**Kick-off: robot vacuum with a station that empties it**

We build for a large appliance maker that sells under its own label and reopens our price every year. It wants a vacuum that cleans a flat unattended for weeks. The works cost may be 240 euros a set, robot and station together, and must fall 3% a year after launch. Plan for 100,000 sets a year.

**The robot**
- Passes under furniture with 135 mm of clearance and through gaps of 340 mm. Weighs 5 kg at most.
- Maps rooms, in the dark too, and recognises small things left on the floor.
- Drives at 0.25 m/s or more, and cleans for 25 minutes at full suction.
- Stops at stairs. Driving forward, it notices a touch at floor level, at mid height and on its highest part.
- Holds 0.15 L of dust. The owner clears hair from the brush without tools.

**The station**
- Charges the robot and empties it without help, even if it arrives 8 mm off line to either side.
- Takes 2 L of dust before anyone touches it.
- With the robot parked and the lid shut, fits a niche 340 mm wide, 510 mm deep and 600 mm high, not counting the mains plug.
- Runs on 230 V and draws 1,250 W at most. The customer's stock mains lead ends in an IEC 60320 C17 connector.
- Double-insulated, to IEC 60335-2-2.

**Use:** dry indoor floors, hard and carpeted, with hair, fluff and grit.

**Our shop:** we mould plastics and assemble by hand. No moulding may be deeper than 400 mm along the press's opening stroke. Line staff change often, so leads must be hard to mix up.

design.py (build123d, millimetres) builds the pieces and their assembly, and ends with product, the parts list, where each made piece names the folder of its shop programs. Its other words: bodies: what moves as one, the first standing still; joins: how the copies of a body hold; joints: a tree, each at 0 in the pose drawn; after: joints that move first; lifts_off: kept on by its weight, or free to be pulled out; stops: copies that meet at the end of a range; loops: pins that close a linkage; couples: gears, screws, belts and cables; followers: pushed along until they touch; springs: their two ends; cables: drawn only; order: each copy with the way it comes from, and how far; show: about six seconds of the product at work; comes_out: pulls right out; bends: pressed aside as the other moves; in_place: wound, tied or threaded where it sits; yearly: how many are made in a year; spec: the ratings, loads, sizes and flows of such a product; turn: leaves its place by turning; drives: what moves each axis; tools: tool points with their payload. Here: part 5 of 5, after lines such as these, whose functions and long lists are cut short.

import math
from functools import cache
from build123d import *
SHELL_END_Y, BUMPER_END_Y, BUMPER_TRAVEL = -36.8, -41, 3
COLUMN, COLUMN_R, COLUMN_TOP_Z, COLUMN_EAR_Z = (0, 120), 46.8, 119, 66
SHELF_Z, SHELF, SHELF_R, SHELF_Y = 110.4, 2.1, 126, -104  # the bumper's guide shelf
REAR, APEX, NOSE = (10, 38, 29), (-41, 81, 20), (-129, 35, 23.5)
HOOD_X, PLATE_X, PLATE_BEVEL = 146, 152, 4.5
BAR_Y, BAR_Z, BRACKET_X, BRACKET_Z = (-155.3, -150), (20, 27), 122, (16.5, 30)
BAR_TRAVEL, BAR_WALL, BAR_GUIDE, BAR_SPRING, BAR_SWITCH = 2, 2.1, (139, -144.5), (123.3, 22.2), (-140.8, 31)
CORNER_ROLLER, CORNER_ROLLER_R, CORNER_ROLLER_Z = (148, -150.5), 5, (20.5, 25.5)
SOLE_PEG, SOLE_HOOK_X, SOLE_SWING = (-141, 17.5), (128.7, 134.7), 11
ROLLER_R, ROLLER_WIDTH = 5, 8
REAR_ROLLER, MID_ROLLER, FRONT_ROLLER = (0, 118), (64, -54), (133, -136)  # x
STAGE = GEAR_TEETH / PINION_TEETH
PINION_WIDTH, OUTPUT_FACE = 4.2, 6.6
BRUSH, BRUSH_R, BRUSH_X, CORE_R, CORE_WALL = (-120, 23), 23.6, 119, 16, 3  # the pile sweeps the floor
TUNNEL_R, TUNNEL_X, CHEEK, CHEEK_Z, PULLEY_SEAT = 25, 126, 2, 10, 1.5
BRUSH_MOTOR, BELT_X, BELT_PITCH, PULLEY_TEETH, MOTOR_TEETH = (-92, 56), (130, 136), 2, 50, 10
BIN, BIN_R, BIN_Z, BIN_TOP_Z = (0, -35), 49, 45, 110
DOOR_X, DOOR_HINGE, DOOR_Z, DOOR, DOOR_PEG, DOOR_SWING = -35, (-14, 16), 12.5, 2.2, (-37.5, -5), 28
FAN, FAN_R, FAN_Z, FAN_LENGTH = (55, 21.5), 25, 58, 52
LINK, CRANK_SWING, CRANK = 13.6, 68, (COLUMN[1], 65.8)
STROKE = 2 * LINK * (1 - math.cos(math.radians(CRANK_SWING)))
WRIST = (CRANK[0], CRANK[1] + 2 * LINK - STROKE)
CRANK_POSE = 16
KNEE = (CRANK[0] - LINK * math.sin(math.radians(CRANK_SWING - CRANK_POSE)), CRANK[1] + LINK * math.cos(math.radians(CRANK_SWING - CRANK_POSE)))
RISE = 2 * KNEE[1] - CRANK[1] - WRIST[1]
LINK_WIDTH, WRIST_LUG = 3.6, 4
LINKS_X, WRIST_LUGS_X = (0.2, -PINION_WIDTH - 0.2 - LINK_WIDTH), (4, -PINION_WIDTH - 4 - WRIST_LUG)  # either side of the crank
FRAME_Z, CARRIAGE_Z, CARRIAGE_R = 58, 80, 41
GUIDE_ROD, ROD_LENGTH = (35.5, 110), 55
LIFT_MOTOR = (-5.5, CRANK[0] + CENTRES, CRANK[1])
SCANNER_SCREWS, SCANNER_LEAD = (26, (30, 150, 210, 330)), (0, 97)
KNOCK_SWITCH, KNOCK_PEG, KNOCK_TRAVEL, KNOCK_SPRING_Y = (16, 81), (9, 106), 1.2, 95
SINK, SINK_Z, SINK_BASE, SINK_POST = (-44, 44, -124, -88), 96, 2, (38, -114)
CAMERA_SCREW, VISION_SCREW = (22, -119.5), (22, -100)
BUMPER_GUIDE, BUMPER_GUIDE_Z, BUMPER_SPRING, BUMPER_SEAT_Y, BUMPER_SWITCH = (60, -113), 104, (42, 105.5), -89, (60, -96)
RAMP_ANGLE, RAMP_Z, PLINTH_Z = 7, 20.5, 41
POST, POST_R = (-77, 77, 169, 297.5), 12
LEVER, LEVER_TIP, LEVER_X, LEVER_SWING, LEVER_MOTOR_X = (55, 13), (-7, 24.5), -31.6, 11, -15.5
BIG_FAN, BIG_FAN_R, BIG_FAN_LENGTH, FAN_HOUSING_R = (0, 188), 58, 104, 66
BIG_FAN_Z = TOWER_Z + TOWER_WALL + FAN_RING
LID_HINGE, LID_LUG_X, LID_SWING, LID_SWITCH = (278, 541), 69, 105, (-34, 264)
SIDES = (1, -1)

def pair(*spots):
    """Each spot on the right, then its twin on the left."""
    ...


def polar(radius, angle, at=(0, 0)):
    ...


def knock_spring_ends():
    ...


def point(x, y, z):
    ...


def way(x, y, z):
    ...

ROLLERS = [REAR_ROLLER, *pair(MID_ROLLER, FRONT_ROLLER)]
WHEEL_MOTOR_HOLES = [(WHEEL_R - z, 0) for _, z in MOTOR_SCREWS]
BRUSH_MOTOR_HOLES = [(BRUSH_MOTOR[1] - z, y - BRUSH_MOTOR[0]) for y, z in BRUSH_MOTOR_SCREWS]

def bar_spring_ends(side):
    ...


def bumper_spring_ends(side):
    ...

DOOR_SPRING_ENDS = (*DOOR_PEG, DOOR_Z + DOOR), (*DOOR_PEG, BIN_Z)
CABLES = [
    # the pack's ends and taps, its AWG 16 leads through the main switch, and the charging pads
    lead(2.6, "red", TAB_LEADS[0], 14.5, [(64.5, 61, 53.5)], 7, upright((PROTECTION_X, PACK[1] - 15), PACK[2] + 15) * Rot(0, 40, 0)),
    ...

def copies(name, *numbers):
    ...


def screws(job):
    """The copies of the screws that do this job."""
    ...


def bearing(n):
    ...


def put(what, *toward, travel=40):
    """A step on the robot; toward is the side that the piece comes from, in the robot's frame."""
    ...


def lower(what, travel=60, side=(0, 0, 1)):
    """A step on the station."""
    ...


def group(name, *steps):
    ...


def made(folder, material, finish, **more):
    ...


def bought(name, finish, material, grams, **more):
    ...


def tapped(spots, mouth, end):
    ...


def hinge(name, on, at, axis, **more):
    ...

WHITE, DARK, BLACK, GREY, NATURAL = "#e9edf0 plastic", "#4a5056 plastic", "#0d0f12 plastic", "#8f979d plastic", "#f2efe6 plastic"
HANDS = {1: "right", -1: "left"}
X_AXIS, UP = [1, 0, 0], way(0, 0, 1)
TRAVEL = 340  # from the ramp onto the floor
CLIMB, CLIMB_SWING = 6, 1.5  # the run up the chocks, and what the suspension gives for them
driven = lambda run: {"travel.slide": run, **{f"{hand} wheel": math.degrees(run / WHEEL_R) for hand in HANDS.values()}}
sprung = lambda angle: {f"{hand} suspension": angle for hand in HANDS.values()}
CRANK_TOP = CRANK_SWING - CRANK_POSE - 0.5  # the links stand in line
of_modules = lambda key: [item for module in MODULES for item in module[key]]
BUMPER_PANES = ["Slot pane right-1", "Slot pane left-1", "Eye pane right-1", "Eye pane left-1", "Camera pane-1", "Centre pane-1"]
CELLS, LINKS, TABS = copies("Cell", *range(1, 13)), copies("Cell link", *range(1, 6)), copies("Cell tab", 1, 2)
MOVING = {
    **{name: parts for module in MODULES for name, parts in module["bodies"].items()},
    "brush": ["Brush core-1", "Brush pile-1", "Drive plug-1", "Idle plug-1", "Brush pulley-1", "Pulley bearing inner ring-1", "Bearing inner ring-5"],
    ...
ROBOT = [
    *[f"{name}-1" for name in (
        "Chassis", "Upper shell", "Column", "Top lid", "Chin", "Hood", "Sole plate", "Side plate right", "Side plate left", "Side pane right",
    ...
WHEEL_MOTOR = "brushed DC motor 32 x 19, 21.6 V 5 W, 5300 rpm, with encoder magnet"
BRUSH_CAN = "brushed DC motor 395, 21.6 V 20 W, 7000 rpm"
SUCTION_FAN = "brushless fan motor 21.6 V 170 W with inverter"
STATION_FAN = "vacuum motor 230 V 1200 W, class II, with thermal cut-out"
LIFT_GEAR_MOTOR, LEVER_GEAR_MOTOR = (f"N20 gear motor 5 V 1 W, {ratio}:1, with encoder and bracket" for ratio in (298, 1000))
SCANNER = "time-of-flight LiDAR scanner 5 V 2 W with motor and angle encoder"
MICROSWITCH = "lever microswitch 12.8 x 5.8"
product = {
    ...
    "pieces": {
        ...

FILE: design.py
        "Brush core": made("brush_core", "ABS", BLACK), "Drive plug": made("drive_plug", "ABS", GREY), "Idle plug": made("idle_plug", "ABS", GREY),
        "Idle cap": made("idle_cap", "ABS", GREY), "Brush pulley": made("brush_pulley", "acetal (POM)", NATURAL),
        "Bin seat": made("bin_seat", "ABS", DARK), "Duct gasket": made("duct_gasket", "foam", "black foam"), "Bin gasket": made("bin_gasket", "foam", "black foam"),
        "Bin": made("bin", "PC", "clear"), "Grille": made("grille", "ABS", GREY), "Bin lid": made("bin_lid", "PP", DARK), "Bin door": made("bin_door", "PC-ABS", DARK),
        "Door seal": made("door_seal", "foam", "black foam"), "Fan boot": made("fan_boot", "silicone", "black rubber"), "Fan pad": made("fan_pad", "foam", "black foam"),
        "Lift frame": made("lift_frame", "PC-ABS", DARK), "Lift crank": made("lift_crank", "acetal (POM)", NATURAL), "Lift link": made("lift_link", "acetal (POM)", NATURAL),
        "Lidar carriage": made("lidar_carriage", "acetal (POM)", BLACK), "Lidar cap": made("lidar_cap", "ABS", "#8d969d plastic"),
        "Heat sink": made("heat_sink", "aluminium A380", "aluminium"), "Main board": made("main_board", "FR4", "green"),
        "Charging pad": made("charging_pad", "brass C260", "nickel"), "Cell holder": made("cell_holder", "PC-ABS V0", "#2a62b8 plastic"),
        "Cell link": made("cell_link", "steel DC01", "nickel"), "Cell tab": made("cell_tab", "steel DC01", "nickel"), "Battery hatch": made("battery_hatch", "PC-ABS V0", WHITE),
        "Ramp": made("ramp", "ABS", "#565d63 plastic"), "Duct cover": made("duct_cover", "ABS", "#565d63 plastic"), "Door lever": made("door_lever", "acetal (POM)", NATURAL),
        "Port seal": made("port_seal", "foam", "black foam"), "Post": made("post", "ABS V0", "#d3d9dd plastic"), "Station board": made("station_board", "FR4", "green"),
        "Tower floor": made("tower_floor", "ABS V0", WHITE), "Fan ring": made("fan_ring", "foam", "black foam"), "Fan housing": made("fan_housing", "PP V0", DARK),
        "Riser": made("riser", "PVC", GREY), "Elbow": made("elbow", "ABS", GREY), "Bag tub": made("bag_tub", "ABS", GREY),
        "Motor filter": made("motor_filter", "foam", "dark grey foam"), "Tower shell": made("tower_shell", "ABS", WHITE), "Light guide": made("light_guide", "acrylic", BLACK),
        **{f"{name} seal": made(f"{name.lower()}_seal", "foam", "black foam") for name in ("Filter", "Duct", "Riser", "Tub", "Lid")},
        "Station lid": made("station_lid", "ABS", WHITE), "Service cover": made("service_cover", "PC V0", BLACK),
        "Screw": {"bought": "TAPPING 2.9x9.5"}, "Small screw": {"bought": "TAPPING 2.2x6.5"},
        "Machine screw": {"bought": "ISO7045 M2.5x5"}, "Sunk screw": {"bought": "ISO10642 M2.5x6"},
        "Washer": {"bought": "ISO7089 M3"}, "Wheel clip": {"bought": "DIN6799 3.2"}, "Magnet": {"bought": "MAGNET 6x2"},
        "Slide washer": {"bought": "NYLON M5"}, "Wide washer": bought("wide nylon washer 3.2 x 9 x 0.8, DIN 9021", NATURAL, "PA6", 0.05),
        "Gear pin": {"bought": "ISO2338 2x20"}, "Guide rod": {"bought": f"ISO2338 4x{ROD_LENGTH}"}, "Lid ring": {"bought": "ORING 90x2"},
        # the knurl stands 0.2 over size where the pin grips, and isn't drawn
        **{f"{name} pin": bought(f"steel pin {d} x {length}, knurled at {where}", "steel", "steel", round(0.006 * d * d * length, 1)) for name, d, length, where in (
            ("Roller", 2, 14, "one end"), ("Corner", 2, 12, "one end"), ("Door", 2, 16, "one end"), ("Hinge", 3, 20, "one end"), ("Crank", 3, 10, "one end"),
            ("Link", 3, 8, "one end"), ("Knee", 3, 12, "the middle"))},
        **{f"{name} {part} ring": {"bought": f"BEARING {size}"} for name, size in (("Bearing", 685), ("Pulley bearing", 6800)) for part in ("inner", "outer")},
        "Cell": bought("lithium-ion cell 18650, 3.6 V 2.6 Ah, 18.4 across at most, in a sleeved, nickel-plated steel can with an insulating ring", "#6fae8f plastic", "steel DC01", 46),
        "Main switch": bought("snap-in rocker switch 21 x 15, 16 A", BLACK, "PA6", 5),
        "Battery plug": bought("two-pole battery plug 15 A, for soldering to a board", "yellow plastic", "brass", 2),
        "Battery socket": bought("two-pole battery socket 15 A, with screw ears", "yellow plastic", "PA6", 3),
        "Wheel motor": bought(WHEEL_MOTOR, "zinc steel", "steel", 69, threads=tapped(WHEEL_MOTOR_HOLES, 0, -4.5)), "Wheel rotor": bought(WHEEL_MOTOR, "steel", "steel", 3),
        "Brush motor": bought(BRUSH_CAN, "zinc steel", "steel", 118, threads=tapped(BRUSH_MOTOR_HOLES, 0, -4.5)), "Brush rotor": bought(BRUSH_CAN, "steel", "steel", 2),
        "Motor pulley": bought("GT2 pulley, 10 teeth, 2.3 bore", "brass", "brass", 2),
        "Belt": bought("GT2 toothed belt, 6 wide, 150 long", "black rubber", "rubber", 2),
        "Brush pile": bought("woven nylon pile sleeve with antistatic threads", "#3b4450 cloth", "felt", 55),
        "Fan": bought(SUCTION_FAN, BLACK, "PA6-GF30", 200), "Fan rotor": bought(SUCTION_FAN, "aluminium", "aluminium", 35),
        "Station fan": bought(STATION_FAN, "zinc steel", "steel", 1070), "Station fan rotor": bought(STATION_FAN, "aluminium", "steel", 110),
        "Lift motor": bought(LIFT_GEAR_MOTOR, "brass", "steel", 11), "Lift motor shaft": bought(LIFT_GEAR_MOTOR, "steel", "steel", 1),
        "Lever motor": bought(LEVER_GEAR_MOTOR, "brass", "steel", 12), "Lever motor shaft": bought(LEVER_GEAR_MOTOR, "steel", "steel", 1),
        "Scanner": bought(SCANNER, BLACK, "PC", 95, threads=tapped([polar(SCANNER_SCREWS[0], angle) for angle in SCANNER_SCREWS[1]], 0, 4.5)),
        "Scanner head": bought(SCANNER, BLACK, "PC", 55),
        "Microswitch": bought(MICROSWITCH, BLACK, "PBT-GF30", 0.8), "Switch lever": bought(MICROSWITCH, "stainless steel", "stainless spring steel 301", 0.1, flexible=True),
        "Depth camera": bought("active stereo depth camera with colour camera, 5 V 2 W", "black anodised aluminium", "aluminium", 60,
                               threads=tapped(pair(CAMERA_SCREW), SINK_Z + SINK_BASE, SINK_Z + SINK_BASE + 5)),
        "Vision module": bought("vision processor module with Wi-Fi, 5 V 4 W", "aluminium", "aluminium", 30,
                                threads=tapped(pair(VISION_SCREW), SINK_Z + SINK_BASE, SINK_Z + SINK_BASE + 5)),
        "Range sensor": bought("infrared range and beacon sensor module 3.3 V", BLACK, "PC", 3), "Cliff sensor": bought("infrared cliff sensor module 3.3 V", BLACK, "PC", 2),
        "Dust emitter": bought("infrared emitter module 3.3 V", BLACK, "PC", 0.5), "Dust receiver": bought("phototransistor module 3.3 V", BLACK, "PC", 0.5),
        "Light barrier": bought("slotted photo-interrupter", BLACK, "PC", 0.4),
        "Protection board": bought("6S lithium protection board 15 A with balancer and thermistor", "green", "FR4", 12),
        **{f"Corner cliff sensor {hand}": bought(f"infrared cliff sensor module 3.3 V, {hand}-hand ear", BLACK, "PC", 1.5) for hand in HANDS.values()},
        "Bin sensor": bought("Hall switch module 3.3 V", BLACK, "PC", 0.5),
        "Key panel": bought("capacitive touch panel 3.3 V, two keys and three LEDs, I2C", "green", "FR4", 4),
        "Beacon": bought("infrared docking beacon module 5 V 0.3 W, three coded beams", BLACK, "PC", 3),
        "Exhaust filter": bought("pleated fine-dust exhaust filter cassette 149 x 61 x 24, class H13", "white cloth", "PP", 60),
        "Bag switch": bought("snap-in plunger switch 8 x 8, light action", BLACK, "PA6", 2),
        "Filter": bought("washable pleated filter cartridge 30 x 61", "white cloth", "PP", 14),
        "Charging contact": bought("spring-loaded charging contact 3 A, knurled, with collar", "gold", "brass", 2),
        "Charger": bought("enclosed charger module, 230 V in, 25.2 V 2 A out, class II", BLACK, "PC", 160),
        "Mains inlet": bought("snap-in IEC 60320 C18 mains inlet with 6.3 A fuse", BLACK, "PA6", 14),
        "Lid switch": bought("snap-in plunger switch 8 x 8", BLACK, "PA6", 2), "Status lamp": bought("LED strip module 5 V 0.1 W", "green", "FR4", 1),
        "Dust bag": bought("nonwoven dust bag 2.5 L with collar", "white cloth", "fabric", 30)},
    "bodies": {"station": ["Ramp-1"], "robot": ROBOT, **MOVING},
    "joints": [
        {"name": "travel", "type": "turn-slide", "on": "station", "moves": "robot", "at": point(0, FRONT_ROLLER[1], ROLLER_R), "axis": [0, -1, 0], "about": X_AXIS,
         "range": {"slide": [0, TRAVEL], "turn": [-RAMP_ANGLE, 0]}, "after": sprung(-CLIMB_SWING), "lifts_off": True, "comes_out": True},
        *of_modules("joints"),
        hinge("brush", "robot", point(0, *BRUSH), X_AXIS), hinge("brush rotor", "robot", point(TUNNEL_X, *BRUSH_MOTOR), X_AXIS),
        hinge("fan", "robot", point(*FAN, FAN_Z + 30), UP),
        {"name": "knock", "type": "slide", "on": "robot", "moves": "float", "at": point(*KNOCK_PEG, FRAME_Z + 1), "axis": way(0, 1, 0), "range": [0, KNOCK_TRAVEL]},
        hinge("crank", "float", point(-PINION_WIDTH / 2, *CRANK), [-1, 0, 0], range=[-CRANK_POSE, CRANK_TOP]),
        *[hinge(f"{hand} link", "crank", point(x + LINK_WIDTH / 2, *KNEE), X_AXIS) for hand, x in zip(HANDS.values(), LINKS_X)],
        hinge("lift pinion", "float", point(*LIFT_MOTOR), [-1, 0, 0]),
        {"name": "lift", "type": "slide", "on": "float", "moves": "lift", "at": point(*GUIDE_ROD, CARRIAGE_Z + RISE), "axis": UP, "range": [-RISE, STROKE - RISE]},
        hinge("scan", "lift", point(*COLUMN, CARRIAGE_Z + RISE + 16), UP),
        {"name": "bumper", "type": "slide", "on": "robot", "moves": "bumper", "at": point(*BUMPER_GUIDE, SHELF_Z), "axis": way(0, 1, 0), "range": [0, BUMPER_TRAVEL]},
        {"name": "front bar", "type": "slide", "on": "robot", "moves": "front bar", "at": point(*BAR_GUIDE, BAR_Z[1] - 1), "axis": way(0, 1, 0), "range": [0, BAR_TRAVEL]},
        hinge("door", "robot", point(DOOR_X, *DOOR_HINGE), X_AXIS, range=[0, DOOR_SWING]),
        *[hinge(f"roller {n}", "robot", point(x, y, ROLLER_R), X_AXIS) for n, (x, y) in enumerate(ROLLERS, 1)],
        *[hinge(f"corner roller {n}", "front bar", point(*spot, sum(CORNER_ROLLER_Z) / 2), UP) for n, spot in enumerate(pair(CORNER_ROLLER), 1)],
        hinge("lever", "station", [LEVER_MOTOR_X, *LEVER], [-1, 0, 0], range=[0, LEVER_SWING]),
        hinge("station fan", "station", [*BIG_FAN, BIG_FAN_Z + 40], [0, 0, 1]),
        # the lid swings freely; shut, two pairs of magnets hold it on its seal
        hinge("lid", "station", [0, *LID_HINGE], [-1, 0, 0], range=[0, LID_SWING], holds_by="hand")],
    "stops": [*of_modules("stops"), {"joint": "lid", "at": LID_SWING, "between": ["Station lid-1", "Tower shell-1"]},
              *[{"joint": "bumper", "at": end, "between": ["Bumper-1", "Upper shell-1"]} for end in (0, BUMPER_TRAVEL)],
              *[{"joint": "front bar", "at": end, "between": ["Front bar-1", "Hood-1"]} for end in (0, BAR_TRAVEL)],
              *[{"joint": "knock", "at": end, "between": ["Lift frame-1", "Chassis-1"]} for end in (0, KNOCK_TRAVEL)]],
    "loops": [{"between": [f"{hand} link", "lift"], "at": point(x + LINK_WIDTH / 2, WRIST[0], WRIST[1] + RISE), "axis": X_AXIS} for hand, x in zip(HANDS.values(), LINKS_X)],
    "couples": [*of_modules("couples"),
                {"follows": "brush rotor", "drive": "brush", "between": ["Motor pulley-1", "Brush pulley-1"], "belt": "Belt-1"},
                {"follows": "lift pinion", "drive": "crank", "ratio": -STAGE, "between": ["Pinion-3", "Lift crank-1"]}],
    "followers": [{"joint": "door", "between": ["Bin door-1", "Door lever-1"], "toward": -1}, {"joint": "travel.turn", "between": ["Support roller-1", "Ramp-1"], "toward": -1}],
    "bends": [[f"Switch lever-{n}", pusher] for n, pusher in enumerate(2 * ["Bumper-1"] + 2 * ["Lift frame-1"] + 2 * ["Front bar-1"], 1)],
    "springs": [*of_modules("springs"),
                *[{"copy": f"Bumper spring-{n}", "from": ["bumper", point(*bumper_spring_ends(s)[0])], "to": ["robot", point(*bumper_spring_ends(s)[1])]} for n, s in enumerate(SIDES, 1)],
                *[{"copy": f"Bar spring-{n}", "from": ["front bar", point(*bar_spring_ends(s)[0])], "to": ["robot", point(*bar_spring_ends(s)[1])]} for n, s in enumerate(SIDES, 1)],
                {"copy": "Bumper spring-3", "from": ["float", point(*knock_spring_ends()[0])], "to": ["robot", point(*knock_spring_ends()[1])]},
                {"copy": "Door spring-1", "from": ["door", point(*DOOR_SPRING_ENDS[0])], "to": ["robot", point(*DOOR_SPRING_ENDS[1])]}],
    "drives": [*of_modules("drives"),
               {"joint": "brush", "by": ["Brush motor-1", "Brush rotor-1"], "rated": 0.12, "peak": 0.3, "speed": 8400},
               {"joint": "crank", "by": ["Lift motor-1", "Lift motor shaft-1"], "rated": 0.11, "peak": 0.4, "speed": 150},
               {"joint": "scan", "by": ["Scanner-1", "Scanner head-1"], "rated": 0.005, "peak": 0.015, "speed": 1800},
               {"joint": "fan", "by": ["Fan-1", "Fan rotor-1"], "rated": 0.016, "peak": 0.025, "speed": 480000},
               {"joint": "lever", "by": ["Lever motor-1", "Lever motor shaft-1"], "rated": 0.2, "peak": 0.5, "speed": 160},
               {"joint": "station fan", "by": ["Station fan-1", "Station fan rotor-1"], "rated": 0.25, "peak": 0.5, "speed": 198000}],
    # Rails in the robot, all cut by the main switch:
    #   21.6 V, 13.5 A at most, from the 6S2P pack through its protection board, AWG 16 leads, an XT30 plug and a 15 A fuse; "battery"
    #   5 V 3 A from a TPS5430, and 3.3 V 0.8 A from an AMS1117, both on the main board
    # The charge, 25.2 V 2 A, comes from the pads through a diode and a 3 A fuse to the pack's side of the main switch, and feeds no rail past it; "charge"
    # Drivers and inputs on the main board, each with the socket of its cable:
    #   fan, 21.6 V 7.9 A: its own inverter, on AWG 16 leads and an XT30 plug, set by PWM; "fan", "fan speed"
    #   wheel motors, 21.6 V, limited to 0.4 A: a DRV8871 each; their Hall latches and drop barriers on 3.3 V; "left wheel", "right wheel"
    #   brush motor, 21.6 V, limited to 2.4 A: a DRV8871, with a shunt that tells a jam; "brush"
    #   lift motor, 5 V 0.4 A: a DRV8837; its encoder on 3.3 V; "lift"
    #   scanner, 5 V 0.4 A: serial line and PWM; "scanner".  Vision module and camera, 5 V 1.2 A: serial line; "vision"
    #   six range sensors, four cliff sensors, the dust beam and the bin's Hall switch, 3.3 V: the controller's inputs; a socket each
    #   switches of front bar, bumper and knock, two each, 3.3 V: the controller's inputs, which stop the drives; a socket each
    #   start and home keys with three LEDs, 3.3 V: I2C; "keys".  The sounder sits on the board
    # Rails in the station: 230 V 5.3 A from the fused inlet; 25.2 V 2 A from the charger; 5 V from an AP63205 and 3.3 V from an AMS1117
    #   fan, 230 V 5.2 A: a 10 A relay whose coil is fed through the switches of lid and bag; "fan", "lid", "bag"
    #   charging contacts, 25.2 V 2 A: a P-channel FET, on only while a probe finds the robot, and a shunt that ends the charge; "contacts"
    #   lever motor, 5 V 0.4 A: a DRV8837; its encoder on 3.3 V; "lever".  Docking beacon, 5 V; "beacon".  Status lamp, 5 V; "lamp"
    "cables": CABLES,
    "tools": [{"on": "Bin-1", "at": point(*BIN, BIN_Z + 20), "payload_kg": 0.1}],  # a full bin
    "joins": [
        *of_modules("joins"),
        *[[copy, "Bumper-1", "glue"] for copy in BUMPER_PANES], *[[f"Side pane {hand}-1", "Chassis-1", "glue"] for hand in HANDS.values()],
        ["Chin pane-1", "Chin-1", "glue"], ["Rear pane-1", "Column-1", "glue"],
        *[[f"{name}-{n}", f"Side plate {hand}-1", "snap"] for name in ("Rear disc", "Nose disc") for n, hand in enumerate(HANDS.values(), 1)],
        *[[f"Corner pin-{n}", "Front bar-1", "press"] for n in (1, 2)], *[[f"Roller pin-{n}", "Chassis-1" if n < 4 else "Sole plate-1", "press"] for n in range(1, 6)],
        *[[f"Magnet-{n}", holder, "glue"] for n, holder in enumerate(4 * ["Upper shell-1"] + 4 * ["Top lid-1"] + 2 * ["Tower shell-1"] + 2 * ["Station lid-1"] + ["Bin-1"], 1)],
        *[[f"Magnet-{n}", f"Magnet-{n + 4}", "magnet"] for n in range(1, 5)],
        *[[f"Microswitch-{n}", holder, "glue"] for n, holder in enumerate(2 * ["Upper shell-1"] + 2 * ["Chassis-1"] + ["Drive cheek-1", "Idle cheek-1"], 1)],
        ["Bar stiffener-1", "Front bar-1", "glue"], ["Sole plate-1", "Chassis-1", "snap"], ["Key panel-1", "Upper shell-1", "glue"], ["Bin sensor-1", "Bin seat-1", "glue"],
        ["Main switch-1", "Chassis-1", "snap"], ["Battery plug-1", "Protection board-1", "solder"], *[[f"Charging pad-{n}", "Chassis-1", "glue"] for n in (1, 2)],
        ["Brush pile-1", "Brush core-1", "glue"], ["Drive plug-1", "Brush core-1", "glue"], ["Idle plug-1", "Brush core-1", "glue"],
        ["Bearing inner ring-5", "Idle plug-1", "press"], ["Bearing outer ring-5", "Idle cap-1", "press"], ["Motor pulley-1", "Brush rotor-1", "press"],
        ["Pulley bearing inner ring-1", "Brush pulley-1", "press"], ["Pulley bearing outer ring-1", "Drive cheek-1", "press"],
        ["Duct gasket-1", "Bin seat-1", "glue"], ["Bin gasket-1", "Bin seat-1", "glue"], ["Filter seal-1", "Bin-1", "glue"], ["Filter-1", "Grille-1", "press"],
        ["Lid ring-1", "Bin lid-1", "press"], ["Lid ring-1", "Bin-1", "press"],
        ["Dust emitter-1", "Brush housing-1", "glue"], ["Dust receiver-1", "Brush housing-1", "glue"], ["Door pin-1", "Bin-1", "press"],
        ["Door seal-1", "Bin door-1", "glue"], ["Fan boot-1", "Bin seat-1", "press"], ["Fan-1", "Fan boot-1", "press"], ["Fan pad-1", "Upper shell-1", "glue"],
        *[[f"Guide rod-{n}", "Lift frame-1", "glue"] for n in (1, 2)], ["Crank pin-1", "Lift frame-1", "press"], ["Pinion-3", "Lift motor shaft-1", "press"],
        ["Knee pin-1", "Lift crank-1", "press"], *[[f"Link pin-{n}", "Lidar carriage-1", "press"] for n in (1, 2)],
        *[[link, CELLS[2 * column + k], "weld"] for link, column in zip(LINKS, (0, 2, 4, 1, 3)) for k in range(4)],
        *[[tab, CELLS[2 * column + k], "weld"] for tab, column in zip(TABS, (5, 0)) for k in range(2)],
        *[["Protection board-1", f"Cell holder-{n}", "glue"] for n in (1, 2)],
        ["Duct seal-1", "Duct cover-1", "glue"], ["Door lever-1", "Lever motor shaft-1", "press"], ["Port seal-1", "Ramp-1", "glue"],
        *[[f"Charging contact-{n}", "Ramp-1", "press"] for n in (1, 2)], ["Mains inlet-1", "Post-1", "snap"], ["Riser seal-1", "Ramp-1", "glue"], ["Tub seal-1", "Bag tub-1", "glue"],
        ["Fan ring-1", "Tower floor-1", "glue"], *[[f"Fan ring-{n}", "Station fan-1", "press"] for n in (1, 2)],
        ["Elbow-1", "Bag tub-1", "glue"], ["Elbow-1", "Riser-1", "glue"], ["Lid switch-1", "Bag tub-1", "snap"], ["Motor filter-1", "Bag tub-1", "press"], ["Dust bag-1", "Elbow-1", "press"],
        ["Light guide-1", "Tower shell-1", "glue"], ["Status lamp-1", "Bag tub-1", "glue"], ["Lid seal-1", "Bag tub-1", "glue"],
        ["Bag switch-1", "Bag tub-1", "snap"], ["Exhaust filter-1", "Post-1", "snap"], ["Beacon-1", "Service cover-1", "glue"],
        *[[f"Hinge pin-{n}", "Tower shell-1", "press"] for n in (1, 2)]],
    "order": [
        # the robot's modules
        *of_modules("steps"),
        # the belt is a closed loop, slipped over its pulleys while the motor stands loose in its slots
        group("belt drive", put("Drive cheek-1"), put(["Pulley bearing inner ring-1", "Pulley bearing outer ring-1"], 1, 0, 0), put(["Brush motor-1", "Brush rotor-1"], -1, 0, 0),
              put(screws("brush motor"), 1, 0, 0), put(["Brush pulley-1", "Motor pulley-1"], 1, 0, 0), {"put": ["Belt-1"], "in_place": "wound"}),
        group("brush head", put("Brush housing-1"), put("@belt drive", 1, 0, 0, travel=70), put(screws("cheek 1"), 1, 0, 0), put("Idle cheek-1", -1, 0, 0), put(screws("cheek -1"), -1, 0, 0),
              *[step for n, (s, hand) in enumerate(HANDS.items(), 5) for step in (
                  put([f"Microswitch-{n}", f"Switch lever-{n}"], s, 0, 0), put(f"Corner cliff sensor {hand}-1", s, 0, 0), put(screws(f"corner {s}"), s, 0, 0))],
              put(["Dust emitter-1", "Dust receiver-1"], 0, 0, 1)),
        group("idle end", put("Idle cap-1"), put(bearing(5), 1, 0, 0)),
        group("roller", put("Brush core-1"), put("Brush pile-1", 1, 0, 0, travel=250), put("Drive plug-1", 1, 0, 0), put("Idle plug-1", -1, 0, 0), put("@idle end", -1, 0, 0)),
        group("sole", put("Sole plate-1"), put(copies("Support roller", 4, 5), 0, 0, -1), put("Roller pin-4", 1, 0, 0), put("Roller pin-5", -1, 0, 0)),
        group("bar", put("Front bar-1"), put(copies("Corner roller", 1, 2), 0, -1, 0), put(copies("Corner pin", 1, 2), 0, 0, -1), put("Bar stiffener-1", 0, 0, -1),
              put(copies("Bar spring", 1, 2), 0, 1, 0)),

        group("nose", put("Hood-1"), put("@bar", 0, 0, -1), put(copies("Washer", 3, 4), 0, 0, -1), put(screws("bar"), 0, 0, -1)),
        group("seat", put("Bin seat-1"), put("Duct gasket-1", 0, 0, -1), put("Bin gasket-1", 0, 0, 1), put(["Fan boot-1", "Bin sensor-1"], 0, 0, 1)),
        group("chin", put("Chin-1"), put("Chin pane-1", 0, -1, 0), put("Range sensor-1", 0, 0, 1), put(screws("chin sensor"), 0, 0, 1)),
        group("camera", put("Heat sink-1"), put(["Depth camera-1", "Vision module-1"], 0, 0, 1), put(screws("camera"), 0, 0, -1)),
        group("lidar", put("Lidar carriage-1"), put(["Scanner-1", "Scanner head-1"], 0, 0, 1), put(screws("scanner"), 0, 0, -1), put("Lidar cap-1", 0, 0, 1, travel=50),
              put(screws("scanner cap"), 0, 0, -1)),
        group("lift motor", put(["Lift motor-1", "Lift motor shaft-1"]), put("Pinion-3", 1, 0, 0)),
        group("lift", put("Lift frame-1"), put(copies("Guide rod", 1, 2), 0, 0, 1), put("@lift motor", 0, 0, 1), put(screws("lift motor"), 0, 0, 1),
              put("Range sensor-2", 0, 0, 1), put(screws("rear sensor"), 0, 0, 1), {"put": ["Bumper spring-3"], "path": [way(0, 3.2, 0), way(0, 0, 30)]}),
        group("crank", put("Lift crank-1"), put("Knee pin-1", 1, 0, 0), put("Lift link-1", 1, 0, 0), put("Lift link-2", -1, 0, 0)),
        group("column", put("Column-1"), put("Rear pane-1", 0, 1, 0)),
        group("band", put("Bumper-1"), put(BUMPER_PANES[0:4:2], 1, 0, 0), put(BUMPER_PANES[1:4:2], -1, 0, 0), put(BUMPER_PANES[4:], 0, -1, 0)),
        group("deck", put("Upper shell-1"), put([*copies("Magnet", 1, 2, 3, 4), "Key panel-1"], 0, 0, 1), put("Fan pad-1", 0, 0, -1),
              *[put([f"Microswitch-{n}", f"Switch lever-{n}"], 0, 0, -1) for n in (1, 2)], put(copies("Bumper spring", 1, 2), 0, -1, 0),
              put("@band", 0, 0, -1, travel=60), put(copies("Washer", 1, 2), 0, 0, -1), put(screws("bumper"), 0, 0, -1),
              put(copies("Range sensor", 3, 4, 5, 6), 0, 0, -1), put(screws("deck sensors"), 0, 0, -1), put("Exhaust duct-1", 0, 0, -1), put(screws("exhaust"), 0, 0, -1)),
        group("battery", put("Cell holder-1"), put(CELLS, 0, -1, 0), put("Cell holder-2", 0, -1, 0), put(LINKS[:3], 0, 1, 0), put(LINKS[3:] + TABS, 0, -1, 0),
              put("Protection board-1", -1, 0, 0), put("Battery plug-1", 0, 0, 1)),
        group("door", put("Bin door-1"), put("Door seal-1", 0, 0, 1)),
        group("bin lid", put("Bin lid-1"), put("Lid ring-1", 0, 0, -1)),
        group("bin", put("Bin-1"), put("Magnet-13", 0, 0, 1, travel=70), put("Door spring-1", 0, 0, -1), put("@door", 0, 0, -1), put("Door pin-1", -1, 0, 0), put("Grille-1", 0, 0, 1, travel=70),
              put("Filter seal-1", 0, 0, 1, travel=70), put("Filter-1", 0, 0, 1, travel=70), put("@bin lid", 0, 0, 1)),
        group("top", put("Top lid-1"), put(copies("Magnet", 5, 6, 7, 8), 0, 0, -1)),
        group("robot", put("Chassis-1"), put("Side pane right-1", 1, 0, 0), put("Side pane left-1", -1, 0, 0), put(copies("Support roller", 1, 2, 3), 0, 0, -1),
              put(copies("Roller pin", 1, 2), 1, 0, 0, travel=20), put("Roller pin-3", -1, 0, 0, travel=20), put([*copies("Charging pad", 1, 2), "Main switch-1"], 0, 0, -1),
              put(copies("Cliff sensor", 1, 2), 0, 0, 1, travel=100), put(screws("cliff"), 0, 0, 1),
              *[put([f"Microswitch-{n}", f"Switch lever-{n}"], 0, 0, 1, travel=60) for n in (3, 4)],
              put("Battery socket-1", 0, 0, 1, travel=60), put(screws("battery socket"), 0, 0, 1),
              *[put(f"@{hand} module", 0, 0, 1, travel=110) for hand in HANDS.values()], put(screws("module feet"), 0, 0, -1),
              put("@brush head", 0, -1, 0, travel=70), put(screws("head"), 0, 0, -1), put("@seat", 0, 0, 1, travel=70), put(screws("seat"), 0, 0, 1),
              put("@nose", 0, 0, 1, travel=100), put(screws("hood"), 0, 0, -1), put("@chin", 0, 0, 1, travel=60), put(screws("chin"), 0, 0, 1),
              put("@camera", 0, 0, 1), put(screws("heat sink"), 0, 0, 1),
              # all eight washers of the slide go in with PTFE-thickened silicone grease, which leaves PC-ABS sound
              put(copies("Slide washer", 1, 2, 3, 4), 0, 0, 1), put("@lift", 0, 0, 1, travel=60), put(copies("Wide washer", 1, 2, 3, 4), 0, 0, 1), put(screws("slide"), 0, 0, 1),
              {"put": ["@crank"], "path": [way(0, -2, 0), way(0, 0, 50)]}, put("Crank pin-1", 1, 0, 0, travel=14), put("@lidar", 0, 0, 1, travel=50),
              put("Link pin-1", 1, 0, 0, travel=12), put("Link pin-2", -1, 0, 0, travel=12),
              put("@column", 0, 0, 1, travel=100), put(screws("column"), 0, 0, 1), put(["Fan-1", "Fan rotor-1"], 0, 0, 1, travel=60),
              put("Main board-1", 0, 0, 1), put(screws("main board"), 0, 0, 1), put("@deck", 0, 0, 1, travel=80), put(screws("shell"), 0, 0, -1, travel=100),
              *[step for s, hand in HANDS.items() for n in [1 if s > 0 else 2] for step in (
                  put(f"Side plate {hand}-1", s, 0, 0), put(screws(f"plate {s}"), s, 0, 0), put([f"Rear disc-{n}", f"Nose disc-{n}"], s, 0, 0))],
              put("@battery", 0, 0, -1, travel=60), put("Battery hatch-1", 0, 0, -1), put(screws("hatch"), 0, 0, -1),
              {"put": ["@roller"], "path": [way(-5, 0, 0), way(0, 0, -60)]},
              {"put": ["@sole"], "turn": {"at": point(0, *SOLE_PEG), "axis": X_AXIS, "angle": -SOLE_SWING}, "path": [way(0, -0.3, 0.2), way(0, -3.8, 0), way(0, 0, -40)]},
              put("@bin", 0, 0, 1, travel=115), put("@top", 0, 0, 1)),
        # the station, from the floor up
        group("lever drive", put(["Lever motor-1", "Lever motor shaft-1"]), lower("Door lever-1", 20, (-1, 0, 0))),
        group("duct", put("Duct cover-1"), lower("Duct seal-1"), lower("@lever drive"), lower(screws("station lever"))),
        group("base", put("Ramp-1"), lower(copies("Charging contact", 1, 2)), lower(["Port seal-1", "Riser seal-1"]), lower("@duct", 50, (0, 0, -1)),
              lower(screws("station duct"), 20, (0, 0, -1))),
        group("tub", put("Bag tub-1"), lower("Elbow-1", 40, (0, 1, 0)), lower(["Riser-1", "Tub seal-1"], 40, (0, 0, -1)), lower("Lid switch-1"),
              lower(["Bag switch-1", "Status lamp-1"], 20, (0, -1, 0))),
        group("tower", put("Tower shell-1"), lower("Light guide-1", 20, (0, 1, 0))),
        group("beacon", put("Service cover-1"), lower("Beacon-1", 20, (0, 1, 0))),
        group("lid", put("Station lid-1"), lower(copies("Magnet", 11, 12), 20, (0, 0, -1))),
        put("@base"), lower("Post-1"), lower(screws("station post"), 150), lower("Mains inlet-1", 40, (0, 1, 0)), lower(["Station board-1", "Charger-1"], 140),
        lower(screws("station board") + screws("station charger"), 140), lower("Tower floor-1", 80), lower(screws("station floor"), 90), lower("Exhaust filter-1", 160, (1, 0, 0)),
        lower("Fan ring-1"), lower(["Station fan-1", "Station fan rotor-1"]), lower("Fan ring-2"), lower("Fan housing-1", 130), lower(screws("station fan"), 130),
        lower("@tub", 280), lower(screws("station tub"), 240), lower("Motor filter-1", 240), lower("@tower", 380), lower(screws("station deck")),
        lower(["Lid seal-1", *copies("Magnet", 9, 10)]), {"put": ["Dust bag-1"], "path": [[0, -6, 0], [0, 0, 240]]}, lower("@lid"),
        lower("Hinge pin-1", 30, (1, 0, 0)), lower("Hinge pin-2", 30, (-1, 0, 0)),
        # the tower's leads are plugged through the post's front before its cover goes on
        lower("@beacon", 30, (0, -1, 0)), lower(screws("station cover"), 20, (0, -1, 0)), {"put": ["@robot"], "path": [[0, -10, 0], [0, -TRAVEL, 10]]}],
    "show": [
        {"move": {"lever": LEVER_SWING, "station fan": 1440}, "seconds": 0.8},
        {"move": {"lever": 0, "station fan": 2880, "crank": CRANK_TOP, "scan": 360}, "seconds": 1.2},
        {"move": {**driven(CLIMB), **sprung(-CLIMB_SWING), "scan": 540}, "seconds": 0.3},
        {"move": {**driven(TRAVEL), **sprung(0), "brush": 1800, "fan": 3600, "scan": 1440}, "seconds": 2.2},
        {"move": {"front bar": BAR_TRAVEL, "bumper": BUMPER_TRAVEL, "knock": KNOCK_TRAVEL, "lid": LID_SWING, "brush": 2880, "fan": 5760, "scan": 2520}, "seconds": 1},
        {"move": {"front bar": 0, "bumper": 0, "knock": 0, "lid": 0, "crank": -CRANK_POSE}, "seconds": 1}],
    "spec": {
        "size": [305, None, 544],
        "grams": 8000,  # the robot's 4400 g, and an estimate of 3600 g for the station
        "volts": 230, "watts": 1250,
        "work": [{"drive": "crank", "by": "motor", "out": "lift", "travel": 17, "newtons": 2.5, "rated": 110},
                 {"drive": "lever", "by": "motor", "out": "door", "travel": 26, "newtons": 25, "rated": 200}],
        # cleaning: brush chamber to the opening at the apex; emptying: bin to the station's exhaust
        "flows": [{"of": "air", "in": point(0, -90, 30), "out": point(PLATE_X - 4, *APEX[:2])},
                  {"of": "air", "in": point(DOOR_X, -35, 30), "out": [0, POST[3] - 3, 140], "open": {"lever": LEVER_SWING}}]},
}
